We need a new AC servo motor for machine builders who put it on feed axes and indexing tables. It has to give 3 kW: 19.1 N m all day at 1,500 rpm, 57.3 N m in bursts, and 3,000 rpm at the top. Their drive supplies three-phase 220 V, 20 A continuous and 60 A peak. It also wants 20 bits of position per turn over a 5 V serial line. The machines have their own brakes, so leave that out. Plan on 12,000 a year.

It bolts to the usual 180 mm square face: 114.3 mm pilot, and four M12 socket-head bolts put in from behind on a 200 mm circle, on the diagonals. The shaft is 35 h6, ends 79 mm from the face, and has a 10 mm key and an M12 thread in its end. Belts and pinions pull on it with 1,470 N, halfway along the usable 73 mm, plus 490 N along the axis either way. The bearings should last 25,000 hours at 1,500 rpm under that. Customers keep their cables, so the sockets are MIL-DTL-5015, shell size 24 for power and 20 for the encoder. Behind the face there is 225 mm of room. The sockets may stand 160 mm above the shaft axis, without plugs. One fitter lifts it into place, so 22 kg at most. It lives in 40 °C air with coolant and gear oil about: IP65 with the plugs on.

We're a motor maker with our own tooling, but two things bind you. We have nobody left to lay or lace windings by hand, so the winding machines must do that work. And thick sections come out porous from our pressure die-casting cells.

---

## What the numbers ask for

- **Torque:** 19.1 N m continuous from 20 A, and 57.3 N m from 60 A, so at least 0.955 N m/A.
- **Speed:** the motor's own voltage at 3,000 rpm must stay under 220 V.
- **Side load:** 1,470 N acts 42.5 mm in front of the face. The bearing centres lie 16 and 143 mm behind it, so the front one carries 1,470 x 185.5 / 127 = 2,150 N and the rear one 680 N.
- **Room:** a 180 mm square, with four bolt heads reached from behind.

## Choices that shape the motor

| Choice | Taken | Rejected, and why |
|---|---|---|
| Stator | 12 separate teeth, wound singly, then joined | One-piece ring: the slots open only 2.3 mm at the bore, and a needle carrying 2.06 mm wire cannot pass. Overlapping coils: their ends often need laying and lacing by hand |
| Frame | Aluminium tube between two end castings | Pot cast in one with the flange: 1 degree of draft over 128 mm leaves 2.2 mm a side to bore away. Grey iron tube: 2.2 kg becomes 5.9 kg, and the motor passes 22 kg |
| Front bearing | 6208 | 6207: about 17,000 h under the full load |
| Encoder | Unit with its own two bearings | Disc on the shaft, reader on the shield: 60 K of warming moves them apart by 161 x 11.5e-6 x 60 = 0.11 mm, half of a 0.2 mm gap |

## Torque from an 84 mm stack

The bore is 97 mm. Rated torque needs a shear stress of 19.1 / (π/2 x 0.097² x 0.084) = 15 kPa in the gap, which I take as reasonable without a fan.

Ten poles face the twelve teeth. With an assumed gap field of 0.95 T, averaged over both staggered rows of magnets, the flux per pole is 2/π x 0.95 x 30.5 x 84 mm² = 1.55 mWb. Each phase has 64 turns in series and a winding factor of 0.933. That gives 3 x 5 x 64 x 0.933 x 0.00155 / √2 = 0.98 N m/A, so about 19.5 A rated and 58.5 A at peak. The line voltage at 3,000 rpm is about 178 V.

Each phase has two parallel paths of two coils, 32 turns each, in 2 mm wire. A wire carries 9.7 A, or 3.1 A/mm². A coil has 32 x 0.24 m x 0.0175 / 3.14 = 0.043 ohm, as does a phase, so copper loss is about 49 W cold.

Twenty magnets sit on the rotor in two rows. Cogging repeats every 360 / 60 = 6 degrees, so the rows stand 3 degrees apart. At 3,000 rpm a 29 g magnet pulls outward with 0.029 x 0.045 x 314² = 129 N; adhesive and a 0.3 mm glass band hold it. The band alone would see 10 x 129 / (2π x 12.6) = 16 MPa, of the hundreds it bears. About 0.63 mm of air remains.

## Shaft and bearings

With 490 N and the rear spring's 120 N pulling the same way, the 6208 sees 0.56 x 2,150 + 1.9 x 610 = 2,360 N. Its life is (32.5 / 2.36)³ = 2,610 million turns, or 29,000 h at 1,500 rpm. It locates the rotor; the 6206 behind floats on the wave washer.

The shaft bends with 86 N m under the front bearing: 14 MPa at 40 mm. Peak torque puts 11 MPa on the 30 mm core beside the key. A notch factor of 4, for circlip groove and keyway, makes that 56 and 44 MPa; C45 endures about 250 and 150.

Both bearings sit in steel rings cast into the aluminium. A bare aluminium seat of 80 mm would open by 80 x 11.5e-6 x 60 = 0.055 mm when 60 K warmer.

## Holding the stator, clearing the bolts

The housing is bored 0.22 mm under the 168 mm stator and shrunk on at 180 °C. A dowel clocks the top tooth. The spigot seats are bored afterwards, because shrinking distorts the ends.

The housing's section is a cross. Each notch has a 10 mm radius centred on a mounting bolt, so an 18 mm socket head clears it by 1 mm, or by 0.25 mm with the bolt hard over in its 13.5 mm hole. If the extrusion's tolerance is more, the notch must grow. Four M8 screws hold each end. The front heads sink 0.5 mm below the mounting face.

## Joining 24 coil ends without heat

Star ring, links and phase bars lie in concentric grooves of a plastic carrier, with about 6 mm of surface between neighbours. Their ends bend up beside the coil ends, and a cold crimp joins each pair, so no heat reaches the plastics there. The splices come within about 1.9 mm of the earthed shield, so a 0.4 mm film lines it.

## Pieces and processes at 12,000 a year

| Piece | Material | Process, and what it asks |
|---|---|---|
| Front flange | A356 | gravity die-cast for its solid corners; 3 degrees of draft |
| Housing | 6063-T6 | extruded; one section from end to end |
| Rear shield, encoder cover, pedestal | A356 | gravity die-cast, as they are 9.5 to 11 mm thick round their screws and would come out porous from the pressure cells; 5 mm floor on the shield, 4 mm walls on the cover, 3 mm on the small pedestal; draft, cored pockets |
| Encoder holder | A380 | pressure die-cast; mostly thin walls, draft, cored bearing bore |
| Seat rings | S235 | turned; a groove for the casting to grip |
| Shaft | C45 | turned, milled, seal track hardened, seats ground; reliefs at shoulders |
| Tooth and rotor laminations | M400-50A | stamped and stacked in the die by dimples |
| End caps, retaining ring, link carrier | PBT-GF30 V0 | moulded; draft, even walls |
| Coils | copper | machine-wound |
| Bars, links, star ring | copper | blanked, ends bent up |
| Slot liners; shield film | PET; PC V0 | cut and folded; vacuum-formed |
| Balance rings | 6061-T6 | blanked, bored, drilled to balance |
| Encoder hub; coupling | 303; 301 spring strip | turned, with taper and disc seat cut in one chucking; stamped and bent |
| Encoder and lamp boards | FR4 | made in panels |
| Grommet; gaskets; shaft cap; label | silicone; NBR; LDPE; PET | pressed; die-cut; moulded; die-cut |

Bearings, lip seal, O-rings, magnets, code disc, receptacles and screws are bought.

## Position, leads and sealing

The disc has 1,024 lines, and the electronics divide each by 1,024: 20 bits. The interpolator and RS-485 driver aren't on the board in the model yet. The hub sits on a 1:10 taper. A leaf spring stops the holder turning but lets it follow the shaft.

Three 2.5 mm² leads run from the bars through a grommet into the pedestal, with slack so that pins can be fitted before the receptacle is screwed down. Earth has its own screw on bare metal. The encoder harness has a loop that lets the cover come away.

Both spigots carry O-rings with 2 mm cord in a 1.55 mm gland, 22 % squeeze. The shaft seal's sprung lip faces the machine's oil.

## Building and servicing it

1. Wind the teeth, press them into a ring, fit carrier and conductors with their leads soldered on, crimp, varnish.
2. Shrink the housing on and bore its seats.
3. Build the rotor into the front flange, then lower it into the stator on a jig, against the magnets' pull.
4. Draw the leads out through the housing's window, add the rear shield, then the grommet, pedestal and power receptacle.
5. Draw the encoder onto its taper, set its angle in the coupling's slots, plug in, close the cover.

For service, the encoder comes off once its screws are out: an M6 screw in the hub jacks it from the taper. The lip seal is reached from the front. The rear bearing can be pulled once the encoder and the rear shield are off.

## Check against the brief

| Target | Verdict |
|---|---|
| 19.1 N m continuous at 1,500 rpm, 40 °C air | To be tested; 19.5 A of 20 A by calculation, heating unproven |
| 57.3 N m peak | To be tested; 58.5 A of 60 A, which is above the power pins' continuous 46 A; the buyer must say how long bursts last |
| 3,000 rpm on 220 V | 178 V unloaded; torque there to be tested |
| Bearings 25,000 h | Fatigue life met by calculation, 29,000 h; grease life to be tested |
| Face, shaft, sockets | Sizes met: pilot 114.28 mm, holes on 200 mm, shaft 34.99 mm ending at 79 mm, 10 mm key, M12, shells 24 and 20. Pin layouts to be confirmed by the buyer |
| No brake | Met, none fitted |
| 225 mm behind the face | Met, 202.1 mm |
| Sockets 160 mm above the axis | Met, 141.1 mm |
| 22 kg | Estimated 20 kg with the full winding; to be weighed |
| 20 bits, 5 V serial line | Resolution by design, once the interpolator and RS-485 driver are drawn; protocol to be got from the buyer; accuracy to be tested |
| 12,000 a year | Cycle times for 144,000 coils and 48,000 gravity castings have to be worked out |
| IP65, plugs on | To be tested |
| No hand-laid winding | Missed for the three leads, which are still laced in place by hand; met for the coils, with 24 splices to crimp. Before release the link carrier must get moulded clips that the leads snap into. Where these can stand has to be worked out, as over a groove a mouth that holds a 2.5 mm lead would keep out the 3.4 mm bar; they aren't drawn yet, and their hold under vibration has to be tested |
| No thick pressure castings | Met for the flange, rear shield, encoder cover and pedestal, which are gravity-cast. The encoder holder is pressure-cast: its bearing bore is cored, which leaves 3 to 4 mm round it where a solid boss would be 13 mm deep, but its screw posts are about 6 mm thick; porosity there to be tested |

Weak spots still open:

- The current margin is under 3 %. A gap field below about 0.925 T would miss the rated torque at 20 A. Iron loss, seal drag and saturation at peak aren't counted yet; if they use the margin up, the stack must be lengthened.
- The housing's grip on the stator falls to 0.07 mm at 100 °C and is gone near 135 °C. The drive's overload limit must keep the housing cooler.
- The encoder's small bearings keep only about 0.009 mm of clearance when warm, an estimate to be tested; if they bind, the hub's journals must shrink.

design.py (build123d, millimetres) builds the pieces and their assembly, and ends with product, the parts list, where each made piece names the folder of its shop programs. Its other words: bodies: what moves as one, the first standing still; joins: how the copies of a body hold; joints: a tree, each at 0 in the pose drawn; loose: taken away before the rest moves; flexible: thin and springy; cables: drawn only; order: each copy with the way it comes from, and how far; show: about six seconds of the product at work; stands: false if it is held, hung or bolted down; mounted: what a wall, door or bench holds; in_place: wound, tied or threaded where it sits; carries: the load of its use; yearly: how many are made in a year; spec: the ratings, loads, sizes and flows of such a product; drives: what moves each axis; tools: tool points with their payload. Part 1 of 3:

FILE: design.py
"""AC servo motor, 180 mm flange, 3 kW: twelve wound teeth, ten poles, optical encoder, no brake.

Pieces on the axis are built with z along the shaft, toward the rear, and y up.
A size named ..._AT is a station: its distance behind the mounting face.
"""
import math

from build123d import *


# Outline and mounting face
FRAME = 180
AXIS_HEIGHT = FRAME / 2
BODY_LENGTH = 202.1
FLANGE_T, FLANGE_CORNER, FLANGE_DRAFT = 20, 19.3, 3
MOUNT_CIRCLE, MOUNT_HOLE = 200, 13.5  # standard 180 servo flange, for M12 bolts
PILOT_D, PILOT_H = 114.28, 4  # 114.3 h7
PILOT_STEPS, PILOT_BLEND = [(104, 2.5), (97, 1), (84, 2.5), (77, PILOT_H)], 1.2  # diameter of each step, height inside it; the last is rounded
PIN_CIRCLE, PIN_HOLE, PIN_FLOOR = 90, 3.2, 2  # three blind holes in the pilot's groove
TIE_CIRCLE, TIE_ANGLE = 186, 33.3
TIE_CLEAR, TIE_BORE, TIE_SINK = 9, 14.5, 8.5
FLANGE_WALL, FLANGE_ROOM_D, FLANGE_BOSS_D, FLANGE_BOSS_H = 5.5, 157, 102, 19.5
FLANGE_RIBS, FLANGE_RIB_T, FLANGE_RIB_H = 8, 4.5, 17
FLANGE_POCKET_D, FLANGE_POCKET_DEPTH = 11, 14

# Housing
HOUSING_AT, HOUSING_L = FLANGE_T, 128
ARM_W, ARM_CORNER, NOTCH_R = 121.4, 5, 10
FRONT_BORE, STATOR_D, REAR_BORE, SEAT_STOCK = 166, 168, 169, 0.25  # the spigots' seats are bored last, with the stator in
STATOR_FIT = 0.22  # shrunk in at 180 C; the housing grips until it reaches 135 C
TOOTH_SQUEEZE = 0.07  # each tooth is drawn so far in from its free place, as the joints of the ring take their share of the fit
STATOR_PIN, STATOR_PIN_AT, DOWEL_FIT = (4, 8), 110, 0.02  # ISO 2338 inside the pedestal's gasket; the top tooth's groove slides onto it
VOID_D, TIE_THREAD, TIE_DRILL, TIE_DEPTH = 11, 8, 6.8, 20
WINDOW_X, WINDOW_AT, WINDOW_W, WINDOW_L, WINDOW_R = 4.7, 129, 14, 10, 4  # way for the phase leads
GROMMET_WALL, GROMMET_L, GROMMET_LIP, GROMMET_FIT = 1, 5, 0.8, 0.4
EARTH_X, EARTH_AT, EARTH_WAY, EARTH_THREAD = -15.2, 124, 53, 5
EARTH_SPOT, EARTH_SPOT_DEPTH = 10.5, 0.3  # spot face, masked from the paint
SPIGOT_L, SPIGOT_PLAY, SPIGOT_LEAD = 9, 0.04, (0.3, 0.5)  # its end centres it before the O-ring meets the ramp
CORD, CORD_GROOVE_W, CORD_GROOVE_DEPTH, CORD_LAND = 2, 2.65, 1.55, 2.4  # O-ring grooves
CORD_RAMP = (0.8, 2.2)  # 20 degrees; its mouth is 0.7 wider than the fitted O-ring
FRONT_O_RING, REAR_O_RING = 162, 165
LABEL_AT, LABEL_W, LABEL_L, LABEL_T = 78, 53, 30, 0.25

# Rear shield and encoder cover
SHIELD_AT = HOUSING_AT + HOUSING_L
SHIELD_RIM, SHIELD_WALL, SHIELD_ROOM_D, SHIELD_DRAFT = 8, 5, 162, 3
INSULATOR_T, INSULATOR_BORE, INSULATOR_PLAY, INSULATOR_BOND = 0.4, 136, 0.3, 0.1  # film between the winding's bare joints and the shield
SHIELD_BOSS_D, SHIELD_BOSS_L, PAD_H, CENTRE_BORE = 81, 10, 13, 24
PAD_CORE_R, PAD_CORE_W, PAD_CORE_GAP = 40, 5, 12
FIN_PITCH, FIN_FROM, FIN_TO, FIN_T, FIN_H = 18, 56, 84, 6, 28
FIN_ANGLES = [a for a in range(0, 360, FIN_PITCH) if abs(a - 90) > FIN_PITCH]
GASKET_T, GASKET_GAP = 1, 0.8  # free, and squeezed by a fifth: M3 at 0.6 N m, M4 at 0.8 N m
PAD_AT = SHIELD_AT + PAD_H
COVER_AT = PAD_AT + GASKET_GAP
COVER_L, COVER_R, COVER_WALL, COVER_EDGE, COVER_DRAFT = BODY_LENGTH - COVER_AT, 46.5, 4, 4, 1.5
TOWER_W, TOWER_TOP, TOWER_ROOF, TOWER_EDGE = 42, 61.5, 9.5, 0.4
EAR_CIRCLE, EAR_R, EAR_T, EAR_HOLE, EAR_DEPTH = 104, 5.5, 7, 4.5, 9
EAR_ANGLES = [27, 153, 207, 333]

# Pedestal and receptacles; flanges and threads are those of MIL-DTL-5015 shell sizes 24 and 20
POWER_AT, SIGNAL_AT = 123, 182
PEDESTAL_W, PEDESTAL_H, PEDESTAL_CORNER, PEDESTAL_EDGE, PEDESTAL_DRAFT = 48, 27, 2.5, 0.6, 2
FOOT_W, FOOT_T, FOOT_SCREWS, SCALLOP_R = 54, 3.7, (47.6, 32), 3.2
PEDESTAL_ROOM, PEDESTAL_ROOF, PEDESTAL_BOSS = 41.4, 3, (13.5, 11.5)
M3_CLEAR, M3_DEPTH = 3.4, 7
SHELL_H, SHELL_FLANGE_T, SHELL_TAIL, SHELL_PITCH = 22.5, 3.2, 8, 25.4 / 18
INSERT_TOP, CUP_L = 7, 7
POWER_SHELL = {"thread": 38.1, "flange": 44.5, "holes": 34.9, "hole": 3.7, "tail": 34.9}
SIGNAL_SHELL = {"thread": 31.75, "flange": 38.1, "holes": 29.4, "hole": 3.2, "tail": 28.6}
POWER_PIN, POWER_PIN_CIRCLE, SIGNAL_PIN, SIGNAL_PIN_CIRCLES = 3.6, 20.6, 1.6, (9.4, 19.6)
POWER_BARREL = 2.3  # bore of the power pins' reduced crimp barrels, for 2.5 mm2

# Shaft, seal and bearings
KEY_ANGLE = 114
TIP_AT, SHOULDER_AT, OUTPUT_D = -79, -6, 34.99  # 35 h6
KEY_W, KEY_H, KEY_L, KEY_FLOOR = 9.98, 8, 63, 12.5  # DIN 6885 section, 10 h9
KEYWAY_W = 9.96  # 10 P9, tight on every such key
END_THREAD, END_DRILL, END_DEPTH = 12, 10.2, 25
SEAL_AT, SEAL_D, SEAL_W, TRACK_D = -3.5, 65, 8, 39.95
FRONT_BEARING, FRONT_BEARING_AT = (40, 80, 18), 7  # 6208
REAR_BEARING, REAR_BEARING_AT = (30, 62, 16), 135  # 6206
JOURNAL_FIT, SEAT_PLAY, RELIEF_W, RELIEF_DEPTH = 0.01, 0.02, 2, 0.4  # k5 journals, H7 seats
SHAFT_CLIP_T, SHAFT_GROOVE_D, SHAFT_GROOVE_W = 1.75, 37.5, 1.85  # DIN 471
BORE_CLIP_T, BORE_GROOVE_D, BORE_GROOVE_W = 2.5, 83.5, 2.65  # DIN 472
CLIP_PLAY = 0.05  # each groove is placed by its loaded flank
WAVE_H, WAVE_PRESS = 2.8, 0.2  # the wave washer's room, and how far it is drawn into what it presses
FRONT_RING_AT, FRONT_RING_D, FRONT_RING_L, FRONT_RING_BORE, FRONT_RING_RELIEF = SEAL_AT + SEAL_W, 93, 26.5, 61, 72
REAR_RING_AT, REAR_RING_D, REAR_RING_L, REAR_RING_BORE = 133, 70, 22.8, 51
LOCK_GROOVE_W, LOCK_GROOVE_DEPTH, RING_STOCK = 3, 1, 0.25  # where the casting grips a seat ring, and what is bored out of it afterwards
COLLAR_D, CORE_SEAT_D, NECK_D, TAIL_D = 50, 44, 37, 16
TAPER_AT, TAPER_L, TAPER_D, TAPER = 160, 10, 11, 1 / 10
CORE_KEY_W, CORE_KEY_DEPTH = 6, 2.5
CENTRE_MOUTHS = (13, 4.6)  # 60 degree centres at the tip and at the taper
CAP_AT, CAP_WALL, CAP_TIP_R, CAP_DRAFT = TIP_AT - 1.3, 1.15, 18.85, 0.6
CAP_CONE_AT, CAP_RIM_AT, CAP_CONE_R, CAP_RIM_R, CAP_LUG_W, CAP_LUG_TOP = -15, -7.5, 27.3, 28.6, 12.7, 26.5
CAP_RIB_W, CAP_RIB_L, CAP_GRIP = 1, 20, 0.2  # three ribs grip the shaft

# Stator
TEETH, STACK_AT, STACK_L, LAMINATION = 12, 36, 84, 0.5
LAYERS = round(STACK_L / LAMINATION)
STACK_END = STACK_AT + STACK_L
STATOR_BORE, TOOTH_W, SHOE_BACK, SHOE_TIP, SLOT_FLOOR = 97, 14, 51, (49, 11.4), 73
TONGUE_R, TONGUE_W, TONGUE_H, TONGUE_FLARE, TONGUE_FIT = 79.8, 3, 1.5, 15, 0.03  # dovetails lock the teeth into one ring
PEG_R, PEG_HOLE, PEG_L, CAP_PEGS, CAP_PEG_HOLE, PEG_PLAY = 78.5, 3, 4, (56, 69), 2, 0.25
BACK_GROOVE_W, BACK_GROOVE_DEPTH = 4.2, 1.5
DIMPLE_D, DIMPLE_H, DIMPLE_FIT, TOOTH_DIMPLES = 2.5, 0.3, 0.02, [(62.5, 0), (74, 0)]  # the die presses each layer's dimples into the layer before
DIMPLE_ROOM = 0.3  # the first layer's cut-outs come from other punches than the dimples, and leave this for the error in their pitch
LINER_T, LINER_OVER, LINER_LEGS = 0.25, 2.9, (6, 12)  # 3 mm of creepage from wire to core
END_CAP_WALL, END_CAP_FOOT, END_CAP_WIDTHS, END_CAP_H, NOSE_R = 1.5, 3, (25, 34), 15, 3
END_CAP_BLEND, TAIL_PLAY = END_CAP_WALL / 2, 0.1  # the blend is smaller than the wire, which so still lies into the corner
WIRE_D, ENAMEL, WIRE_PITCH, WIRE_FIRST, WIRE_SWERVE = 2, 0.03, 2.15, 71.7, 0.2
WIRE_R, LAYER_PITCH, CROSSING_PITCH = WIRE_D / 2 + ENAMEL, 0.85 * WIRE_PITCH, 2.25  # in the slot each layer lies in the furrows of the one below
COIL_LEGS = (19, 17, 14, 14)  # straight runs in each layer: 32 turns, 46 % of the bare slot in copper
TAIL_JOG, TAIL_BEND, TAIL_RISE = 4.2, 2, 5  # both tails step out through slots in the end cap
RETAINER_RADII, RETAINER_T = (76.7, 81.5), 2.5
CARRIER_AT, CARRIER_T, POST_D, POST_ARM_W = STACK_END + END_CAP_H, 2, 4, 6
GROOVE_R, GROOVE_PITCH, GROOVE_W, GROOVE_DEPTH = 68.3, 5.2, 3.8, 3.5  # over 5 mm of creepage from bar to bar
GROOVES = {name: GROOVE_R - GROOVE_PITCH * k for k, name in enumerate(("star", "link", "U", "W", "V"))}
BAR_AT, BAR_W, BAR_T, BAR_BEND = CARRIER_AT + CARRIER_T, 3.4, 1, 1
BRIDGE_FROM, BRIDGE_TO, TANG_H, TANG_W, EYE_D, EYE_HOLE = 4, 6.8, 11.3, 2.4, 5.6, 2.2  # a bridge clears the bars under it by 3
SPLICE_L, SPLICE_T = 4, 0.5  # round the tip of each tang and its tail
TAIL_END = BAR_AT + TANG_H
STAR_TEETH = (1, 2, 5, 6, 9, 10)
PHASES = {"U": ((-5, 0), -1), "V": ((-4, 3), 0), "W": ((-1, 4), 1)}  # the two teeth that each bar feeds, and its lead's place in the window

# Rotor
POLES, CORE_D, CORE_PLAY, STAGGER = 10, 86, 0.04, 3
NIB_W, NIB_H, CORE_HOLE_D, CORE_HOLE_CIRCLE, CORE_DIMPLE_CIRCLE = 1.2, 0.8, 8, 61, 73
MAGNET_T, MAGNET_ARC, MAGNET_CROWN_R, MAGNET_L, BOND, BAND_T = 4.5, 34, 20, STACK_L / 2, 0.03, 0.3
BALANCE_D, BALANCE_T, BALANCE_FIT = 93, 4, 0.09

# Encoder: a unit on its own two bearings, carried by the shaft's taper and kept from turning by a leaf spring
HOLDER_AT, HOLDER_FLOOR, HOLDER_WALL, HOLDER_BOSS_D, HOLDER_LIP = PAD_AT + 2, 5.5, 2.5, 29.5, (21.6, 1.2)
HUB_BEARING, HUB_WAVE_H = (15, 24, 5), 1.6  # 6802, with C4 clearance, as both the fit and the taper swell their thin inner rings
HUB_BEARINGS_AT = (HOLDER_AT + 0.2, HOLDER_AT + 0.2 + HUB_BEARING[2] + HUB_WAVE_H)
LIP_AT = HUB_BEARINGS_AT[1] + HUB_BEARING[2]  # hub and holder both stop on this face of the rear bearing, which so fixes the optical gap
HUB_CLIP_T, HUB_GROOVE_D, HUB_GROOVE_W = 1, 14.3, 1.1  # DIN 471
HUB_AT, HUB_SHOULDER_D, HUB_FLANGE_D, HUB_SEAT_D, HUB_TAPER_L, TAPER_GRIP = TAPER_AT + 1, 17, 21, 15.8, 10.5, 0.01
JACK_THREAD, JACK_DRILL = 6, 5  # an M6 screw in place of the hub screw lifts the whole encoder off its taper
DISC_AT, DISC_D, DISC_BORE, DISC_T = LIP_AT + 2.2, 46, 16, 1.1
TRACK_R, TRACK_W, TRACK_PITCH, FINE_TRACK_W = 19.5, 0.8, 0.9, 1.5  # the receiver's cells are 0.3 wide, so it may stand 0.25 off
RECEIVER, MASK, LAMP, OPTICAL_GAP = (4.4, 6.5, 1.2), (3.6, 5.7), (6, 6, 4), 0.2
BOARD_AT, BOARD_D, BOARD_BORE, BOARD_T = DISC_AT + DISC_T + OPTICAL_GAP + RECEIVER[2], 62, 10, 1.6
BOARD_SCREW_CIRCLE, BOARD_HOLE, BOARD_POST_D = 54.6, 2.7, 5.2
BOARD_PIN, BOARD_PIN_IN, BOARD_PIN_HOLE = (2.5, 6), 4, 2.55  # ISO 2338
COUPLING_T, COUPLING_H, COUPLING_BEND, COUPLING_BODY, COUPLING_BORE = 0.3, 5, 1.2, (48, 38), 31
COUPLING_EYE, COUPLING_EYE_D, COUPLING_ARM_W, COUPLING_ROOT_W = (10, 23.5), 7, 2, 5
COUPLING_LEG_X, COUPLING_LEG_W, COUPLING_FOOT_X, HOLDER_SCREW_CIRCLE, HOLDER_SWING = 33, 13, 42, 76, 4
LAMP_BOARD_AT, LAMP_BOARD, LAMP_BOARD_R = HOLDER_AT + HOLDER_FLOOR + HOLDER_WALL, (14, 11.6, 1), 21.4
LAMP_PEG_R, LAMP_PEG_PITCH, LAMP_PEG_HOLE, LAMP_PAD_R, LAMP_PAD_PITCH = 18, 9.4, 2, 25.5, 3.6
SOCKET, PLUG, PLUG_TOP, PLUG_R, PLUG_PITCH = (14, 5, 6.6), (11.8, 4, 6.8), 8.6, 18, 2  # JST PH, 5 ways

UP = (Align.CENTER, Align.CENTER, Align.MIN)
DOWN = (Align.CENTER, Align.CENTER, Align.MAX)
OUTWARD = (Align.MIN, Align.CENTER)


def polar(radius, angle):
    return radius * math.cos(math.radians(angle)), radius * math.sin(math.radians(angle))


def lean(height, angle):
    return height * math.tan(math.radians(angle))


def section(points):
    """Half section of a round piece, from (radius, z) or (radius, z, corner radius)."""
    with BuildSketch(Plane.XZ) as sketch:
        Polygon(*[p[:2] for p in points], align=None)
        for r, z, corner in [p for p in points if len(p) == 3]:
            fillet(sketch.vertices().sort_by_distance((r, z))[0], corner)
    return sketch.sketch


def spots(places, diameter, z):
    """Circles at height z."""
    with BuildSketch(Plane.XY.offset(z)) as sketch:
        with Locations(*places):
            Circle(diameter / 2)
    return sketch.sketch


def annulus(radii):
    with BuildSketch() as sketch:
        Circle(radii[1])
        Circle(radii[0], mode=Mode.SUBTRACT)
    return sketch.sketch


def bore_tool(diameter, depth, drill, drill_depth):
    """A blind tapped hole going down from z = 0, with its tap drill's point."""
    with BuildPart() as hole:
        revolve(section([(0, 0), (diameter / 2, 0), (diameter / 2, -depth), (drill / 2, -depth), (drill / 2, -drill_depth), (0, -drill_depth - lean(drill / 2, 20))]), Axis.Z)
    return hole.part


def corners(width, length):
    return [(sx * width / 2, sy * length / 2) for sx, sy in ((1, 1), (-1, 1), (-1, -1), (1, -1))]


TIES = [polar(TIE_CIRCLE / 2, TIE_ANGLE + 90 * k) for k in range(4)]
VOIDS = [(-x, y) for x, y in TIES]
MOUNTS = [polar(MOUNT_CIRCLE / 2, 45 + 90 * k) for k in range(4)]
PINS = [polar(PIN_CIRCLE / 2, 90 + 120 * k) for k in range(3)]
EARS = [polar(EAR_CIRCLE / 2, a) for a in EAR_ANGLES]
HOLDER_SCREWS = [polar(HOLDER_SCREW_CIRCLE / 2, a) for a in (0, 180)]
BOARD_SCREWS = [polar(BOARD_SCREW_CIRCLE / 2, 90 + 120 * k) for k in range(3)]
BOARD_PINS = [polar(BOARD_SCREW_CIRCLE / 2, a) for a in (0, 180)]
COUPLING_EYES = [(COUPLING_EYE[0], side * COUPLING_EYE[1]) for side in (1, -1)]
CORE_DIMPLES = [polar(CORE_DIMPLE_CIRCLE / 2, 72 * k) for k in range(5)]
TOOTH_ANGLES = [90 + 360 / TEETH * k for k in range(TEETH)]
POWER_PINS = [(0, 0)] + [polar(POWER_PIN_CIRCLE / 2, 30 + 60 * k) for k in range(6)]
SIGNAL_PINS = [polar(SIGNAL_PIN_CIRCLES[0] / 2, 90 + 72 * k) for k in range(5)] + [polar(SIGNAL_PIN_CIRCLES[1] / 2, 30 * k) for k in range(12)]
MAGNET_ROWS = [(STACK_AT, STAGGER / 2), (STACK_AT + MAGNET_L, -STAGGER / 2)]
MAGNET_PLACES = [(z, a + 360 / POLES * k) for z, a in MAGNET_ROWS for k in range(POLES)]
SHAFT_GROOVE_AT = FRONT_BEARING_AT - SHAFT_CLIP_T - CLIP_PLAY
CORE_KEYWAY = (STACK_AT - 0.5, STACK_END + BALANCE_T + 2)  # centres of its ends
M3_HOLE = (3, M3_DEPTH, 2.5, M3_DEPTH + 0.9)
FOOT_HOLE = (3, 6.4, 2.5, 7.3)
EAR_THREAD = (4, EAR_DEPTH, 3.3, EAR_DEPTH + 1.3)
END_HOLE = (END_THREAD, END_DEPTH, END_DRILL, END_DEPTH + 6)
TAIL_THREAD = (4, 9, 3.3, 12)
BOARD_THREAD = (2.5, 5.2, 2.05, 6.2)
BOARD_PIN_SEAT = (BOARD_PIN[0] - DOWEL_FIT, BOARD_PIN_IN + 0.2, BOARD_PIN[0] - 0.2, BOARD_PIN_IN + 1)


# ---------------------------------------------------------------- frame

def cross_outline():
    """Outline of housing and shield: a square, notched behind each mounting hole."""
    with BuildSketch() as sketch:
        Rectangle(FRAME, ARM_W)
        Rectangle(ARM_W, FRAME)
        fillet(sketch.vertices().filter_by(lambda v: max(abs(v.X), abs(v.Y)) < ARM_W / 2 + 1), NOTCH_R)
        fillet(sketch.vertices().filter_by(lambda v: max(abs(v.X), abs(v.Y)) > FRAME / 2 - 1), ARM_CORNER)
    return sketch.sketch


def spigot_outside(bore, root, way):
    """Outside of a spigot from its root to its end, with O-ring groove and lead-in."""
    r, floor = (bore - SPIGOT_PLAY) / 2, bore / 2 - CORD_GROOVE_DEPTH
    steps = [(r, 0), (r, CORD_LAND), (floor, CORD_LAND), (floor, CORD_LAND + CORD_GROOVE_W), (r, CORD_LAND + CORD_GROOVE_W), (r, SPIGOT_L - SPIGOT_LEAD[1]), (r - SPIGOT_LEAD[0], SPIGOT_L)]
    return [(radius, root + way * z) for radius, z in steps]


def front_ring_outside():
    r, lock = FRONT_RING_D / 2, 6
    return [(r, 0), (r, lock), (r - LOCK_GROOVE_DEPTH, lock), (r - LOCK_GROOVE_DEPTH, lock + LOCK_GROOVE_W), (r, lock + LOCK_GROOVE_W), (r, FRONT_RING_L)]


def rear_ring_outside():
    r, lock = REAR_RING_D / 2, 9
    return [(r, 0), (r, lock), (r - LOCK_GROOVE_DEPTH, lock), (r - LOCK_GROOVE_DEPTH, lock + LOCK_GROOVE_W), (r, lock + LOCK_GROOVE_W), (r, REAR_RING_L)]


def pilot_face():
    """The stepped face of the pilot, from its rim inward."""
    points, height = [], PILOT_H
    for diameter, inside in PILOT_STEPS:
        points += [(diameter / 2 + 0.15, -height), (diameter / 2 - 0.15, -inside)]
        height = inside
    return [*points[:-1], (*points[-1], PILOT_BLEND)]


def flange_room():
    """Room for the front end turns, round the bearing boss and between its ribs."""
    wall, boss, top = FLANGE_ROOM_D / 2, FLANGE_BOSS_D / 2, FLANGE_T + SPIGOT_L
    with BuildPart() as room:
        revolve(section([(wall + lean(2, 2.5), top + 2), (wall - lean(top - FLANGE_WALL, 2.5), FLANGE_WALL, 3), (boss + 0.7, FLANGE_WALL, 3), (boss, FLANGE_BOSS_H, 1), (0, FLANGE_BOSS_H), (0, top + 2)]), Axis.Z)
        with BuildSketch(Plane.XY.offset(FLANGE_WALL - 1)):
            with PolarLocations(boss - 2, FLANGE_RIBS, 180 / FLANGE_RIBS):
                Rectangle(wall - boss + 4, FLANGE_RIB_T, align=OUTWARD)
        extrude(amount=FLANGE_RIB_H - FLANGE_WALL + 1, taper=3, mode=Mode.SUBTRACT)
        fillet(room.edges(Select.NEW), 1.5)
    return room.part


def flange_blank(stock=0):
    """Plate, room, boss and ribs of the front flange, with stock on both faces."""
    top = FLANGE_T + SPIGOT_L + stock
    with BuildPart() as flange:
        with BuildSketch(Plane.XY.offset(FLANGE_T + stock)):
            grown = lean(stock, FLANGE_DRAFT)
            RectangleRounded(FRAME + 2 * grown, FRAME + 2 * grown, FLANGE_CORNER + grown)
        extrude(amount=-FLANGE_T - 2 * stock, taper=FLANGE_DRAFT)
        if stock:
            revolve(section([(0, 0), (PILOT_D / 2 + stock + 0.3, 0), (PILOT_D / 2 + stock, -PILOT_H), *pilot_face(), (0, -PILOT_H)]), Axis.Z)
            revolve(section([(0, FLANGE_T), (FRONT_BORE / 2 + stock + 0.3, FLANGE_T), (FRONT_BORE / 2 + stock, top), (0, top)]), Axis.Z)
        else:
            revolve(section([(0, 0), (PILOT_D / 2, 0), (PILOT_D / 2, 0.5 - PILOT_H), (PILOT_D / 2 - 0.5, -PILOT_H), *pilot_face(), (0, -PILOT_H)]), Axis.Z)
            revolve(section([(0, FLANGE_T), *spigot_outside(FRONT_BORE, FLANGE_T, 1), (0, top)]), Axis.Z)
        add(flange_room(), mode=Mode.SUBTRACT)
        extrude(spots(VOIDS, FLANGE_POCKET_D + 2 * lean(stock, 3), FLANGE_T + stock), amount=-FLANGE_POCKET_DEPTH - stock, taper=3, mode=Mode.SUBTRACT)
        # the seat ring lies in the casting
        revolve(section([(0, FRONT_RING_AT), *[(r, z + FRONT_RING_AT) for r, z in front_ring_outside()], (0, FRONT_RING_AT + FRONT_RING_L)]), Axis.Z, mode=Mode.SUBTRACT)
        extrude(spots(PINS, PIN_HOLE + 0.2, -2), amount=PIN_FLOOR + 2, taper=3, mode=Mode.SUBTRACT)
    return flange.part


def make_front_flange():
    with BuildPart() as flange:
        add(flange_blank())
        revolve(section([(0, -PILOT_H), (SEAL_D / 2 + 0.7, -PILOT_H), (SEAL_D / 2, 1.5 - PILOT_H), (SEAL_D / 2, FRONT_RING_AT), (0, FRONT_RING_AT)]), Axis.Z, mode=Mode.SUBTRACT)
        extrude(spots(MOUNTS, MOUNT_HOLE, 0), amount=FLANGE_T, mode=Mode.SUBTRACT)
        extrude(spots(TIES, TIE_CLEAR, 0), amount=FLANGE_T, mode=Mode.SUBTRACT)
        extrude(spots(TIES, TIE_BORE, 0), amount=TIE_SINK, mode=Mode.SUBTRACT)
    return flange.part


def front_ring_inside():
    """Bore of the front seat ring from its open end: lead-in, circlip groove, seat, shoulder."""
    r, seat = (FRONT_BEARING[1] + SEAT_PLAY) / 2, FRONT_BEARING_AT - FRONT_RING_AT
    groove = seat + FRONT_BEARING[2] + BORE_CLIP_T + CLIP_PLAY - BORE_GROOVE_W
    return [(r + 0.5, FRONT_RING_L), (r, FRONT_RING_L - 0.8), (r, groove + BORE_GROOVE_W), (BORE_GROOVE_D / 2, groove + BORE_GROOVE_W), (BORE_GROOVE_D / 2, groove), (r, groove),
            (r, seat), (FRONT_RING_RELIEF / 2, seat), (FRONT_RING_RELIEF / 2, seat - 0.8), (FRONT_RING_BORE / 2, seat - 0.8), (FRONT_RING_BORE / 2, 0)]


def make_front_seat_ring():
    with BuildPart() as ring:
        revolve(section(front_ring_outside() + front_ring_inside()), Axis.Z)
    return ring.part


def rear_ring_inside():
    r, floor = (REAR_BEARING[1] + SEAT_PLAY) / 2, REAR_BEARING_AT + REAR_BEARING[2] + WAVE_H - REAR_RING_AT
    return [(r + 0.5, 0), (r, 1), (r, floor), (REAR_RING_BORE / 2, floor), (REAR_RING_BORE / 2, REAR_RING_L)]


def make_rear_seat_ring():
    with BuildPart() as ring:
        revolve(section(rear_ring_outside() + rear_ring_inside()[::-1]), Axis.Z)
    return ring.part


def housing_bore():
    """From the rear: ramp, spigot seat, way in for the stator, its seat and shoulder, front spigot seat, ramp."""
    rear, seat, front, deep = REAR_BORE / 2, (STATOR_D - STATOR_FIT) / 2, FRONT_BORE / 2, SPIGOT_L + 0.5
    return [(rear + CORD_RAMP[0], HOUSING_L), (rear, HOUSING_L - CORD_RAMP[1]), (rear, HOUSING_L - deep), (rear - SEAT_STOCK, HOUSING_L - deep - 0.5),
            (rear - SEAT_STOCK, STACK_END - HOUSING_AT + 2), (seat, STACK_END - HOUSING_AT), (seat, STACK_AT - HOUSING_AT), (front - SEAT_STOCK, STACK_AT - HOUSING_AT),
            (front - SEAT_STOCK, deep + 0.5), (front, deep), (front, CORD_RAMP[1]), (front + CORD_RAMP[0], 0)]


def make_housing():
    top = Plane(origin=(0, FRAME / 2, -HOUSING_AT), x_dir=(1, 0, 0), z_dir=(0, 1, 0))  # its y is minus the station
    with BuildPart() as housing:
        extrude(cross_outline(), amount=HOUSING_L)
        revolve(section([(0, HOUSING_L), *housing_bore(), (0, 0)]), Axis.Z, mode=Mode.SUBTRACT)
        extrude(spots(VOIDS, VOID_D, 0), amount=HOUSING_L, mode=Mode.SUBTRACT)
        extrude(spots(TIES, TIE_DRILL, 0), amount=HOUSING_L, mode=Mode.SUBTRACT)
        for start in (0, HOUSING_L - TIE_DEPTH):
            extrude(spots(TIES, TIE_THREAD, start), amount=TIE_DEPTH, mode=Mode.SUBTRACT)
        with BuildSketch(top):
            with Locations((WINDOW_X, -WINDOW_AT)):
                RectangleRounded(WINDOW_W, WINDOW_L, WINDOW_R)
            with Locations((EARTH_X, -EARTH_AT)):
                Circle(EARTH_THREAD / 2)
            with Locations((0, -STATOR_PIN_AT)):
                Circle((STATOR_PIN[0] - DOWEL_FIT) / 2)
        extrude(amount=-12, mode=Mode.SUBTRACT)
        with BuildSketch(top):
            with Locations((EARTH_X, -EARTH_AT)):
                Circle(EARTH_SPOT / 2)
        extrude(amount=-EARTH_SPOT_DEPTH, mode=Mode.SUBTRACT)
        with Locations(*[top.location * Pos(x, y - POWER_AT) for x, y in corners(*FOOT_SCREWS)]):
            add(bore_tool(*FOOT_HOLE), mode=Mode.SUBTRACT)
    return housing.part


def keyhole(z, height, draft, inset=0, ears=True):
    """The cover's outline as a drafted solid: a round with a tower, and four ears."""
    with BuildPart() as solid:
        extrude(spots([(0, 0)], 2 * (COVER_R - inset), z), amount=height, taper=draft)
        with BuildSketch(Plane.XY.offset(z)):
            RectangleRounded(TOWER_W - 2 * inset, TOWER_TOP - inset, 2, align=(Align.CENTER, Align.MIN))
        extrude(amount=height, taper=draft)
        if ears:
            extrude(ear_outlines(z, inset), amount=height, taper=draft)
    return solid.part


def ear_outlines(z, inset=0):
    with BuildSketch(Plane.XY.offset(z)) as sketch:
        with Locations(*[Location(polar(EAR_CIRCLE / 2 - 4, a), a) for a in EAR_ANGLES]):
            SlotCenterToCenter(8, 2 * (EAR_R - inset))
    return sketch.sketch


def make_fin():
    with BuildPart() as fin:
        with BuildSketch(Plane.XY.offset(SHIELD_RIM - 0.5)):
            with Locations(((FIN_FROM + FIN_TO) / 2, 0)):
                SlotOverall(FIN_TO - FIN_FROM, FIN_T)
        extrude(amount=FIN_H, taper=SHIELD_DRAFT)
        fillet(fin.edges().group_by(Axis.Z)[-1], 1)
    return fin.part


def shield_room(side=0, floor=0):
    """Half section of the shield's hollow, set in by so much from its side and its floor."""
    room, inner = SHIELD_ROOM_D / 2 - side, SHIELD_RIM - SHIELD_WALL - floor
    return section([(0, -SPIGOT_L - 2), (room + 0.3, -SPIGOT_L - 2), (room - 0.5, inner, 2 - floor), (0, inner)])


def shield_blank(stock=0):
    """Rim, fins, pad and bearing boss of the rear shield, with stock on the faces that seat."""
    boss, inner = SHIELD_BOSS_D / 2, SHIELD_RIM - SHIELD_WALL
    ring_at = REAR_RING_AT - SHIELD_AT
    with BuildPart() as shield:
        extrude(cross_outline(), amount=SHIELD_RIM, taper=SHIELD_DRAFT)
        if stock:
            extrude(cross_outline(), amount=-stock)
            revolve(section([(0, 0), (REAR_BORE / 2 + stock + 0.3, 0), (REAR_BORE / 2 + stock, -SPIGOT_L - stock), (0, -SPIGOT_L - stock)]), Axis.Z)
        else:
            revolve(section([(0, 0), *spigot_outside(REAR_BORE, 0, -1), (0, -SPIGOT_L)]), Axis.Z)
        revolve(shield_room(), Axis.Z, mode=Mode.SUBTRACT)
        revolve(section([(0, -SHIELD_BOSS_L), (boss, -SHIELD_BOSS_L, 1), (boss + 0.7, inner, 1.5), (boss + 3, inner), (boss + 3, inner + 1), (0, inner + 1)]), Axis.Z)
        extrude(spots(EARS, 2 * EAR_R - 1, inner + 1), amount=-4, taper=5)
        add(keyhole(SHIELD_RIM - 0.5, PAD_H - SHIELD_RIM + 0.5 + stock, SHIELD_DRAFT, inset=-0.4))
        with Locations(*[Rot(0, 0, a) for a in FIN_ANGLES]):
            add(make_fin())
        fillet(shield.edges(Select.NEW), 1)
        with BuildSketch(Plane.XY.offset(PAD_H + stock)):  # core under the tower
            with Locations((0, TOWER_TOP - 11)):
                RectangleRounded(TOWER_W - 10 + 2 * lean(stock, 5), 11 + 2 * lean(stock, 5), 3 + lean(stock, 5))
        extrude(amount=SHIELD_RIM - PAD_H - stock, taper=5, mode=Mode.SUBTRACT)
        with BuildSketch(Plane.XY.offset(PAD_H + stock)):  # two cores under the cover
            for start in (PAD_CORE_GAP, 180 + PAD_CORE_GAP):
                SlotArc(Edge.make_circle(PAD_CORE_R, start_angle=start, end_angle=start + 180 - 2 * PAD_CORE_GAP), PAD_CORE_W + 2 * lean(stock, 5))
        extrude(amount=SHIELD_RIM - PAD_H - stock, taper=5, mode=Mode.SUBTRACT)
        revolve(section([(0, ring_at), *[(r, z + ring_at) for r, z in rear_ring_outside()], (0, ring_at + REAR_RING_L)]), Axis.Z, mode=Mode.SUBTRACT)
    return shield.part


def make_rear_shield():
    with BuildPart() as shield:
        add(shield_blank())
        revolve(section([(0, 0), (CENTRE_BORE / 2, 0), (CENTRE_BORE / 2, PAD_H - 0.4), (CENTRE_BORE / 2 + 0.4, PAD_H), (0, PAD_H)]), Axis.Z, mode=Mode.SUBTRACT)
        extrude(spots(TIES, TIE_CLEAR, 0), amount=SHIELD_RIM, mode=Mode.SUBTRACT)
        with Locations(*[(x, y, PAD_H) for x, y in EARS]):
            add(bore_tool(*EAR_THREAD), mode=Mode.SUBTRACT)
        with Locations(*[(x, y, PAD_H) for x, y in HOLDER_SCREWS]):
            add(bore_tool(*M3_HOLE), mode=Mode.SUBTRACT)
    return shield.part


def make_shield_insulator():
    """A ring of film that lines the shield's side and floor, round the splices."""
    with BuildPart() as insulator:
        revolve(shield_room(INSULATOR_PLAY), Axis.Z)
        revolve(shield_room(INSULATOR_PLAY + INSULATOR_T, INSULATOR_T), Axis.Z, mode=Mode.SUBTRACT)
        extrude(spots([(0, 0)], INSULATOR_BORE, 0), amount=SHIELD_RIM, mode=Mode.SUBTRACT)
        split(bisect_by=Plane.XY.offset(-SPIGOT_L))
    return insulator.part


def cover_room():
    """The hollow of the encoder cover."""
    depth, r = COVER_L - COVER_WALL, COVER_R - COVER_WALL
    with BuildPart() as room:
        with BuildSketch(Plane.XY.offset(-1)):
            RectangleRounded(TOWER_W - 2 * COVER_WALL, TOWER_TOP - TOWER_ROOF, 3, align=(Align.CENTER, Align.MIN))
        extrude(amount=depth + 1, taper=COVER_DRAFT + 0.5)
        extrude(spots([(0, 0)], 2 * r, -1), amount=depth + 1, taper=COVER_DRAFT + 0.5)
        fillet(room.edges().group_by(Axis.Z)[-1], 1.5)
    return room.part


def cover_port():
    """The cored way for the receptacle through the tower's roof."""
    with BuildPart() as port:
        with BuildSketch(Plane(origin=(0, TOWER_TOP + 1, SIGNAL_AT - COVER_AT), z_dir=(0, -1, 0))):
            Circle(SIGNAL_SHELL["tail"] / 2 + 0.9)
        extrude(amount=TOWER_ROOF + 3, taper=3)
    return port.part


def cover_blank(stock=0):
    """The encoder cover before drilling."""
    with BuildPart() as cover:
        revolve(section([(0, -stock), (COVER_R + lean(stock, COVER_DRAFT), -stock), (COVER_R - lean(COVER_L, COVER_DRAFT), COVER_L, COVER_EDGE), (0, COVER_L)]), Axis.Z)
        with BuildSketch(Plane.XY.offset(-stock)):
            Rectangle(TOWER_W + 2 * lean(stock, COVER_DRAFT), TOWER_TOP + 5, align=(Align.CENTER, Align.MIN))
        extrude(amount=COVER_L + stock, taper=COVER_DRAFT)
        extrude(ear_outlines(-stock, -lean(stock, SHIELD_DRAFT)), amount=EAR_T + stock, taper=SHIELD_DRAFT)
        split(bisect_by=Plane.XZ.offset(-TOWER_TOP - stock))
        add(cover_room(), mode=Mode.SUBTRACT)
        add(cover_port(), mode=Mode.SUBTRACT)
    return cover.part


def make_encoder_cover():
    with BuildPart() as cover:
        add(cover_blank())
        chamfer(cover.faces().sort_by(Axis.Y)[-1].outer_wire().edges(), TOWER_EDGE)
        extrude(spots(EARS, EAR_HOLE, 0), amount=EAR_T, mode=Mode.SUBTRACT)
        with Locations(*[Location((x, TOWER_TOP, SIGNAL_AT - COVER_AT + z), (-90, 0, 0)) for x, z in corners(SIGNAL_SHELL["holes"], SIGNAL_SHELL["holes"])]):
            add(bore_tool(*M3_HOLE), mode=Mode.SUBTRACT)
    return cover.part


def make_cover_gasket():
    with BuildPart() as gasket:
        add(keyhole(0, GASKET_T, 0))
        with BuildSketch():
            Circle(COVER_R - 3.4)
            RectangleRounded(TOWER_W - 7, TOWER_TOP - 5, 3, align=(Align.CENTER, Align.MIN))
            with Locations(*EARS):
                Circle(EAR_HOLE / 2)
        extrude(amount=GASKET_T, mode=Mode.SUBTRACT)
    return gasket.part


def pedestal_opening(z=0):
    """The pedestal's hollow at its foot: a square less four corner bosses."""
    with BuildSketch(Plane.XY.offset(z)) as sketch:
        Rectangle(PEDESTAL_ROOM, 2 * PEDESTAL_BOSS[1])
        Rectangle(2 * PEDESTAL_BOSS[0], PEDESTAL_ROOM)
        fillet(sketch.vertices(), 2.5)
    return sketch.sketch


def pedestal_blank(stock=0):
    """The pedestal before drilling; the port in its roof is cored."""
    grown = lean(stock, PEDESTAL_DRAFT)
    with BuildPart() as room:
        extrude(pedestal_opening(-1), amount=PEDESTAL_H - PEDESTAL_ROOF + 1, taper=PEDESTAL_DRAFT)
        fillet(room.edges().group_by(Axis.Z)[-1], 1)
    with BuildPart() as pedestal:
        with BuildSketch(Plane.XY.offset(-stock)):
            RectangleRounded(PEDESTAL_W + 2 * grown, PEDESTAL_W + 2 * grown, PEDESTAL_CORNER + grown)
        extrude(amount=PEDESTAL_H + 2 * stock, taper=PEDESTAL_DRAFT)
        chamfer(pedestal.edges().group_by(Axis.Z)[-1], PEDESTAL_EDGE + stock)
        with BuildSketch(Plane.XY.offset(-stock)):
            RectangleRounded(FOOT_W + 2 * grown, PEDESTAL_W + 2 * grown, PEDESTAL_CORNER + grown)
        extrude(amount=FOOT_T + stock, taper=PEDESTAL_DRAFT)
        extrude(spots(corners(*FOOT_SCREWS), 2 * SCALLOP_R, FOOT_T), amount=PEDESTAL_H, taper=-1, mode=Mode.SUBTRACT)
        add(room.part, mode=Mode.SUBTRACT)
        extrude(spots([(0, 0)], POWER_SHELL["tail"] + 0.5 + 2 * lean(PEDESTAL_H + 2, PEDESTAL_DRAFT), -1), amount=PEDESTAL_H + 2, taper=PEDESTAL_DRAFT, mode=Mode.SUBTRACT)
    return pedestal.part


def make_pedestal():
    with BuildPart() as pedestal:
        add(pedestal_blank())
        extrude(spots(corners(*FOOT_SCREWS), M3_CLEAR, 0), amount=FOOT_T, mode=Mode.SUBTRACT)
        with Locations(*[(x, y, PEDESTAL_H) for x, y in corners(POWER_SHELL["holes"], POWER_SHELL["holes"])]):
            add(bore_tool(*M3_HOLE), mode=Mode.SUBTRACT)
    return pedestal.part


def make_pedestal_gasket():
    with BuildPart() as gasket:
        with BuildSketch():
            RectangleRounded(FOOT_W, PEDESTAL_W, PEDESTAL_CORNER)
            add(pedestal_opening(), mode=Mode.SUBTRACT)
            with Locations(*corners(FOOT_SCREWS[0] + 4, FOOT_SCREWS[1])):
                SlotCenterToCenter(4, M3_CLEAR, mode=Mode.SUBTRACT)
        extrude(amount=GASKET_T)
    return gasket.part


def make_lead_grommet():
    """Lines the housing's window; z = 0 is the underside of its lip."""
    with BuildPart() as grommet:
        for grown, height in ((GROMMET_FIT / 2, -GROMMET_L), (GROMMET_LIP, GROMMET_WALL)):
            with BuildSketch():
                RectangleRounded(WINDOW_W + 2 * grown, WINDOW_L + 2 * grown, WINDOW_R + grown)
                RectangleRounded(WINDOW_W - 2 * GROMMET_WALL, WINDOW_L - 2 * GROMMET_WALL, WINDOW_R - GROMMET_WALL, mode=Mode.SUBTRACT)
            extrude(amount=height)
        chamfer(grommet.faces().sort_by(Axis.Z)[0].outer_wire().edges(), 0.4)
    return grommet.part


def make_rating_label():
    with BuildPart() as label:
        with BuildSketch():
            RectangleRounded(LABEL_W, LABEL_L, 1)
        extrude(amount=LABEL_T)
    return label.part


# ---------------------------------------------------------------- stator

def interlocked(sheet, places):
    """A layer of a pack: half-sheared dimples stand up behind, over the pits that take those of the next."""
    with BuildPart() as layer:
        add(sheet)
        extrude(spots(places, DIMPLE_D + DIMPLE_FIT, LAMINATION), amount=DIMPLE_H)
        extrude(spots(places, DIMPLE_D, 0), amount=DIMPLE_H, mode=Mode.SUBTRACT)
    return layer.part


def cut_outs(places):
    """A round hole grips and locates the first dimple; the others are gripped by the flanks of slots that point to it."""
    with BuildSketch() as sketch:
        with Locations(places[0]):
            Circle(DIMPLE_D / 2)
        with Locations(*[Location(place, math.degrees(math.atan2(place[1] - places[0][1], place[0] - places[0][0]))) for place in places[1:]]):
            SlotCenterToCenter(DIMPLE_ROOM, DIMPLE_D)
    return sketch.sketch


def pierced(sheet, places):
    """The first layer of a pack: its dimples are punched out, which parts it from the pack before."""
    with BuildPart() as layer:
        add(sheet)
        extrude(cut_outs(places), amount=LAMINATION, dir=(0, 0, 1), mode=Mode.SUBTRACT)
    return layer.part


def tooth_sheet():
    """One layer of a tooth, which points along -x; a dovetail on one flank, its groove on the other."""
    half = 180 / TEETH
    with BuildPart() as lamination:
        with BuildSketch() as sketch:
            with BuildLine():
                upper = [(math.sqrt((STATOR_BORE / 2) ** 2 - SHOE_TIP[1] ** 2), SHOE_TIP[1]), SHOE_TIP, (SHOE_BACK, TOOTH_W / 2), (SLOT_FLOOR, TOOTH_W / 2), (SLOT_FLOOR, lean(SLOT_FLOOR, half))]
                for side in (1, -1):
                    root = (TONGUE_W + (TONGUE_FIT if side > 0 else 0)) / 2
                    tip = root + lean(TONGUE_H, TONGUE_FLARE)
                    tongue = [Vector(TONGUE_R + along, across).rotate(Axis.Z, side * half) for along, across in ((-root, 0), (-tip, TONGUE_H), (tip, TONGUE_H), (root, 0))]
                    Polyline(*[(x, side * y) for x, y in upper], *tongue, polar(STATOR_D / 2, side * half))
                ThreePointArc(polar(STATOR_D / 2, half), (STATOR_D / 2, 0), polar(STATOR_D / 2, -half))
                ThreePointArc(upper[0], (STATOR_BORE / 2, 0), (upper[0][0], -upper[0][1]))
            make_face()
            fillet(sketch.vertices().filter_by(lambda v: abs(v.X - SLOT_FLOOR) + abs(abs(v.Y) - TOOTH_W / 2) < 0.1), 2 * LINER_T)
            with Locations((STATOR_D / 2, 0)):
                Rectangle(2 * BACK_GROOVE_DEPTH, BACK_GROOVE_W, mode=Mode.SUBTRACT)
            with Locations((PEG_R, 0)):
                Circle(PEG_HOLE / 2, mode=Mode.SUBTRACT)
            with Locations(*[(x, 0) for x in CAP_PEGS]):
                Circle(CAP_PEG_HOLE / 2, mode=Mode.SUBTRACT)
        extrude(amount=LAMINATION)
    return lamination.part


def make_tooth_lamination():
    return interlocked(tooth_sheet(), TOOTH_DIMPLES)


def make_tooth_end_lamination():
    return pierced(tooth_sheet(), TOOTH_DIMPLES)


def nose_outline():
    """Across the end cap's nose, which the wire bends over; its shoulders stop the liners."""
    with BuildSketch(Plane.YZ.offset(SHOE_BACK - 0.5)) as sketch:
        with Locations((0, END_CAP_FOOT)):
            SlotOverall(TOOTH_W + 2 * LINER_T, 2 * NOSE_R)
        Rectangle(2 * TOOTH_W, END_CAP_FOOT, align=(Align.CENTER, Align.MIN), mode=Mode.SUBTRACT)
    return sketch.sketch


def end_cap_room():
    """The two hollows under the end cap's nose, beside its middle rib."""
    with BuildPart() as room:
        with BuildSketch():
            with Locations(*[((SHOE_BACK + SLOT_FLOOR) / 2, side * (TOOTH_W / 4 - 0.2)) for side in (1, -1)]):
                Rectangle(SLOT_FLOOR - SHOE_BACK - 0.4, TOOTH_W / 2 - 2.6)
        extrude(amount=END_CAP_FOOT + NOSE_R - END_CAP_WALL, taper=1)
        fillet(room.edges().filter_by(Axis.X).group_by(Axis.Z)[-1], 1.2)
        fillet(room.edges().filter_by(Axis.X, reverse=True).filter_by(lambda e: e.center().Z > 0.1), END_CAP_BLEND)
    return room.part


def make_end_cap():
    tails, walls = [coil_legs()[which].Y for which in (0, -1)], list(zip((SHOE_BACK - END_CAP_WALL, SLOT_FLOOR), END_CAP_WIDTHS))
    with BuildPart() as cap:
        for (x, width), corner in zip(walls, (2, 0.8)):
            with BuildSketch(Plane.XY.offset(END_CAP_FOOT)):
                with Locations((x, 0)):
                    Rectangle(END_CAP_WALL, width, align=OUTWARD)
            extrude(amount=END_CAP_H - END_CAP_FOOT, taper=0.6)
            fillet(cap.edges(Select.LAST).filter_by(Axis.X).group_by(Axis.Z)[-1], corner)
        extrude(nose_outline(), amount=SLOT_FLOOR - SHOE_BACK + 1)
        fillet(cap.edges(Select.NEW).filter_by(lambda e: e.center().Z > END_CAP_FOOT + 0.1), END_CAP_BLEND)
        with BuildSketch(Plane.XY.offset(END_CAP_FOOT)):  # slots that hold both ends of the wire
            with Locations(*[(SLOT_FLOOR, y) for y in tails]):
                Rectangle(4 * END_CAP_WALL, 2 * WIRE_R + TAIL_PLAY)
        extrude(amount=END_CAP_H, taper=-0.6, mode=Mode.SUBTRACT)
        with BuildSketch() as foot:  # its inside corners follow the liner's
            for x, width in walls:
                with Locations((x, 0)):
                    Rectangle(END_CAP_WALL, width, align=OUTWARD)
            with Locations((SHOE_BACK, 0)):
                Rectangle(SLOT_FLOOR - SHOE_BACK, TOOTH_W, align=OUTWARD)
            fillet(foot.vertices().filter_by(lambda v: abs(v.Y) < TOOTH_W / 2 + 0.1), 2 * LINER_T)
        extrude(amount=END_CAP_FOOT)
        add(end_cap_room(), mode=Mode.SUBTRACT)
        extrude(spots([(x, 0) for x in CAP_PEGS], CAP_PEG_HOLE - PEG_PLAY, 0), amount=-2.5, taper=2)
    return cap.part


def make_slot_liner():
    """A channel that lies on the tooth's flank; its length runs along y."""
    width = SLOT_FLOOR - SHOE_BACK
    with BuildPart() as liner:
        with BuildSketch(Plane.XZ):
            RectangleRounded(width, 2 * LINER_LEGS[1], 2 * LINER_T, align=(Align.MIN, Align.MIN))
            with Locations((LINER_T, LINER_T)):
                RectangleRounded(width - 2 * LINER_T, 3 * LINER_LEGS[1], LINER_T, align=(Align.MIN, Align.MIN), mode=Mode.SUBTRACT)
            with Locations((0, LINER_LEGS[0]), (width, LINER_LEGS[1])):
                Rectangle(width / 2, 2 * LINER_LEGS[1], align=(Align.CENTER, Align.MIN), mode=Mode.SUBTRACT)
        extrude(amount=STACK_L / 2 + LINER_OVER, both=True)
    return liner.part


def coil_legs():
    """Where each straight run of a coil lies beside the tooth, in winding order; z is its layer."""
    legs, x = [], WIRE_FIRST + WIRE_PITCH
    for layer, count in enumerate(COIL_LEGS):
        for k in range(count):
            x += (-1) ** (layer + 1) * (WIRE_PITCH / 2 if k else WIRE_PITCH)
            legs.append(Vector(x, (-1) ** len(legs) * (TOOTH_W / 2 + LINER_T + WIRE_R + layer * LAYER_PITCH), layer))
    return legs


def tail(tooth, which):
    """Radius and angle at which a coil's first (0) or last (-1) end stands up behind the stator."""
    x, y, _ = coil_legs()[which] + (TAIL_JOG - TOOTH_SQUEEZE, 0, 0)
    return math.hypot(x, y), TOOTH_ANGLES[0] + 360 / TEETH * tooth + math.degrees(math.atan2(y, x))


def coil_corners():
    """The wire's square corners from tip to tip, each with its radius and the way that the winder traverses in it; the layers cross over the end caps."""
    legs = coil_legs()
    jog = ((0, STACK_L + TAIL_RISE), (TAIL_JOG, STACK_L + TAIL_RISE), (TAIL_JOG, TAIL_END - STACK_AT))
    first, last = ([(Vector(leg.X + out, leg.Y, z), TAIL_BEND, Vector()) for out, z in jog] for leg in (legs[0], legs[-1]))
    turns = []
    for k, pair in enumerate(zip(legs, legs[1:])):
        height, step = END_CAP_FOOT + NOSE_R + WIRE_R + pair[1].Z * CROSSING_PITCH, math.copysign(WIRE_PITCH / 4, pair[1].X - pair[0].X)
        for leg, x, traverse in zip(pair, (pair[0].X, pair[0].X + step), (step, pair[1].X - pair[0].X - step)):
            turns.append((Vector(x, leg.Y, STACK_L + height if k % 2 else -height), NOSE_R + WIRE_R + leg.Z * LAYER_PITCH, Vector(traverse, 0)))
    return first[::-1] + turns + last


def coil_runs():
    """From each corner to the next."""
    way = coil_corners()
    return [after - corner - traverse for (corner, _, traverse), (after, _, _) in zip(way, way[1:])]

def make_coil():
    """Four layers of enamelled wire; z = 0 is the front of the stack, and both tails stand out at the rear."""
    way, headings = coil_corners(), [run.normalized() for run in coil_runs()]
    with BuildPart() as coil:
        start, wire = way[0][0], []
        with BuildLine():
            for (corner, radius, traverse), inward, onward in zip(way[1:], headings, headings[1:]):
                swerve = WIRE_SWERVE if traverse.length else 0
                first, middle, last = corner - inward * (radius + swerve), corner + traverse / 2, corner + traverse + onward * (radius + swerve)
                wire.append(Line(start, first - inward * swerve, mode=Mode.PRIVATE))
                start = last + onward * swerve
                for end in [*[tip + (middle - tip).normalized() * swerve for tip in (first, last) if swerve], start]:
                    wire.append(TangentArc(wire[-1] @ 1, end, tangent=wire[-1] % 1, mode=Mode.PRIVATE))
            wire.append(Line(start, way[-1][0]))
        sweep(spots([(way[0][0].X, way[0][0].Y)], 2 * WIRE_R, way[0][0].Z), Wire(wire))
    return coil.part


def make_retaining_ring():
    with BuildPart() as ring:
        extrude(annulus(RETAINER_RADII), amount=-RETAINER_T)
        extrude(spots([polar(PEG_R, a) for a in TOOTH_ANGLES], PEG_HOLE - PEG_PLAY, 0), amount=PEG_L, taper=1)
    return ring.part


def make_link_carrier():
    """The rear retaining ring: a groove for each conductor, inside the ring of tails, on pegged posts. The top post gives way to the leads."""
    rib, top, lead = GROOVE_PITCH - GROOVE_W, CARRIER_T + GROOVE_DEPTH, 0.3
    inner, outer = GROOVES["V"] - GROOVE_W / 2 - rib, GROOVE_R + GROOVE_W / 2 + rib
    flank = [(GROOVE_W / 2, CARRIER_T), (GROOVE_W / 2 + 0.05, top - 2 * lead), (GROOVE_W / 2 + lead, top)]
    posts = [polar(PEG_R, a) for a in TOOTH_ANGLES[1:]]
    with BuildPart() as carrier:
        revolve(section([(inner, 0), (outer, 0), (outer - 0.1, top), (inner + 0.1, top)]), Axis.Z)
        for r in GROOVES.values():
            revolve(section([*[(r + side, z) for side, z in flank], *[(r - side, z) for side, z in flank[::-1]]]), Axis.Z, mode=Mode.SUBTRACT)
        with BuildSketch(Plane.XY.offset(CARRIER_T)):  # gaps for the star ring's tabs
            with Locations(*[Location(polar(GROOVE_R, a), a) for _, a in (tail(k, 0) for k in STAR_TEETH)]):
                Rectangle(GROOVE_PITCH, GROOVE_W, align=OUTWARD)
        extrude(amount=GROOVE_DEPTH, taper=-3, mode=Mode.SUBTRACT)
        with BuildSketch():
            with Locations(*[Location(polar(outer - 1, a), a) for a in TOOTH_ANGLES[1:]]):
                RectangleRounded(PEG_R + POST_D / 2 + 1.3 - outer, POST_ARM_W, 0.8, align=OUTWARD)
        extrude(amount=CARRIER_T, taper=1)
        extrude(spots(posts, POST_D, 0), amount=-END_CAP_H, taper=0.6)
        extrude(spots(posts, PEG_HOLE - PEG_PLAY, -END_CAP_H), amount=-PEG_L, taper=1)
    return carrier.part


TANG_OFFSET = BAR_BEND + BAR_T + WIRE_R  # from where a conductor bends up to the middle of the tail that lies on its tang


def tang_outline(reach=0, eye=False):
    """The upright end of a conductor, with y from its underside. It bridges the other grooves to a tail that stands reach to its side; the eye takes a lead."""
    half, way = BAR_W / 2, math.copysign(1, reach)
    near, far = abs(reach) - TANG_W / 2, abs(reach) + TANG_W / 2
    tip = [(far, TANG_H), (near, TANG_H), (near, BRIDGE_TO)]
    bridge = [(half, BRIDGE_FROM), (far, BRIDGE_FROM), *tip, (-half, BRIDGE_TO)] if reach else [(far, BRIDGE_TO), *tip]
    points = [(way * x, y) for x, y in ((-half, BAR_BEND + BAR_T), (half, BAR_BEND + BAR_T), *bridge)]
    with BuildSketch() as sketch:
        Polygon(*points[::int(way)], align=None)
        fillet(sketch.vertices().filter_by(lambda v: v.Y > BAR_BEND + BAR_T + 0.1), BAR_T / 2)
        if eye:
            with Locations((0, BRIDGE_TO)):
                Circle(EYE_D / 2)
                Circle(EYE_HOLE / 2, mode=Mode.SUBTRACT)
    return sketch.sketch


def strip(radius, start, end):
    """An arc of a conductor."""
    with BuildSketch() as sketch:
        with BuildLine():
            arcs = [CenterArc((0, 0), radius + side * BAR_W / 2, start, end - start) for side in (-1, 1)]
            Line(arcs[0] @ 0, arcs[1] @ 0)
            Line(arcs[0] @ 1, arcs[1] @ 1)
        make_face()
    return sketch.sketch


def bend_angle(tooth, which, way):
    """Where a conductor bends up to meet a tail; way is -1 at its start and 1 at its end."""
    radius, angle = tail(tooth, which)
    return angle - way * math.degrees(math.asin(TANG_OFFSET / radius))


def bar_plan(groove, teeth, which, fed=None):
    """The flat part of a bar, and for each of its ends the place of its bend and its outline."""
    radius, reach = GROOVES[groove], math.sqrt(tail(0, which)[0] ** 2 - TANG_OFFSET**2) - GROOVES[groove]
    angles = [bend_angle(tooth, which, way) for tooth, way in zip(teeth, (-1, 1))]
    return strip(radius, *angles), [(Location(polar(radius, a), a + 90 - 90 * way), tang_outline(way * reach, tooth == fed)) for tooth, a, way in zip(teeth, angles, (-1, 1))]


def phase_plan(phase):
    """The lead goes to the end that is nearer the top."""
    return bar_plan(phase, PHASES[phase][0], 0, min(PHASES[phase][0], key=abs))


def link_plan():
    return bar_plan("link", (0, 1), -1)


def star_plan():
    """The outermost conductor: its tabs run straight out to their tails."""
    bend, angles, past = tail(0, 0)[0] - TANG_OFFSET, [tail(k, 0)[1] for k in STAR_TEETH], 3
    with BuildSketch() as flat:
        add(strip(GROOVE_R, angles[0] - past, angles[-1] + past))
        with Locations(*[Location(polar(GROOVE_R, a), a) for a in angles]):
            Rectangle(bend - GROOVE_R, BAR_W, align=OUTWARD)
    return flat.sketch, [(Location(polar(bend, a), a - 90), tang_outline()) for a in angles]


def upright(outline):
    """A tang with its bend, which begins on the x axis and runs on along y."""
    with BuildPart() as tang:
        with BuildSketch(Plane.XZ):
            Rectangle(BAR_W, BAR_T, align=(Align.CENTER, Align.MIN))
        revolve(axis=Axis((0, 0, BAR_T + BAR_BEND), (1, 0, 0)), revolution_arc=90)
        with BuildSketch(Plane.XZ.offset(-BAR_BEND)):
            add(outline)
        extrude(amount=BAR_T, dir=(0, 1, 0))
    return tang.part


def conductor(flat, tangs):
    uprights = [(place, upright(outline)) for place, outline in tangs]
    with BuildPart() as bar:
        extrude(flat, amount=BAR_T, dir=(0, 0, 1))
        for place, tang in uprights:
            with Locations(place):
                add(tang)
    return bar.part


def make_star_ring():
    return conductor(*star_plan())


def make_bus_bar_u():
    return conductor(*phase_plan("U"))


def make_bus_bar_v():
    return conductor(*phase_plan("V"))


def make_bus_bar_w():
    return conductor(*phase_plan("W"))


def make_coil_link():
    """Joins the last tails of two neighbouring coils, which so carry the current in opposite ways."""
    return conductor(*link_plan())


# Each splice: its conductor, its tooth, which tail, and which end of the conductor (0: a tab)
SPLICES = [*[("Star ring-1", k, 0, 0) for k in STAR_TEETH], *[(f"Coil link-{k // 2 + 1}", k, -1, (-1, 1)[k % 2]) for k in range(TEETH)],
           *[(f"Bus bar {phase}-1", k, 0, way) for phase, (teeth, _) in PHASES.items() for k, way in zip(teeth, (-1, 1))]]


def make_splice():
    """Crimped shut, with the tail on its axis; tail and tang are drawn unsqueezed."""
    with BuildPart() as splice:
        with BuildSketch():
            with Locations((0, -BAR_T / 2)):
                RectangleRounded(TANG_W + 2 * SPLICE_T, BAR_T + 2 * WIRE_R + 2 * SPLICE_T, 2 * SPLICE_T)
            Circle(WIRE_R, mode=Mode.SUBTRACT)
            with Locations((0, -WIRE_R - BAR_T / 2)):
                Rectangle(TANG_W, BAR_T, mode=Mode.SUBTRACT)
            with Locations((0, -WIRE_R)):
                Rectangle(WIRE_R, WIRE_R, mode=Mode.SUBTRACT)
        extrude(amount=-SPLICE_L)
    return splice.part
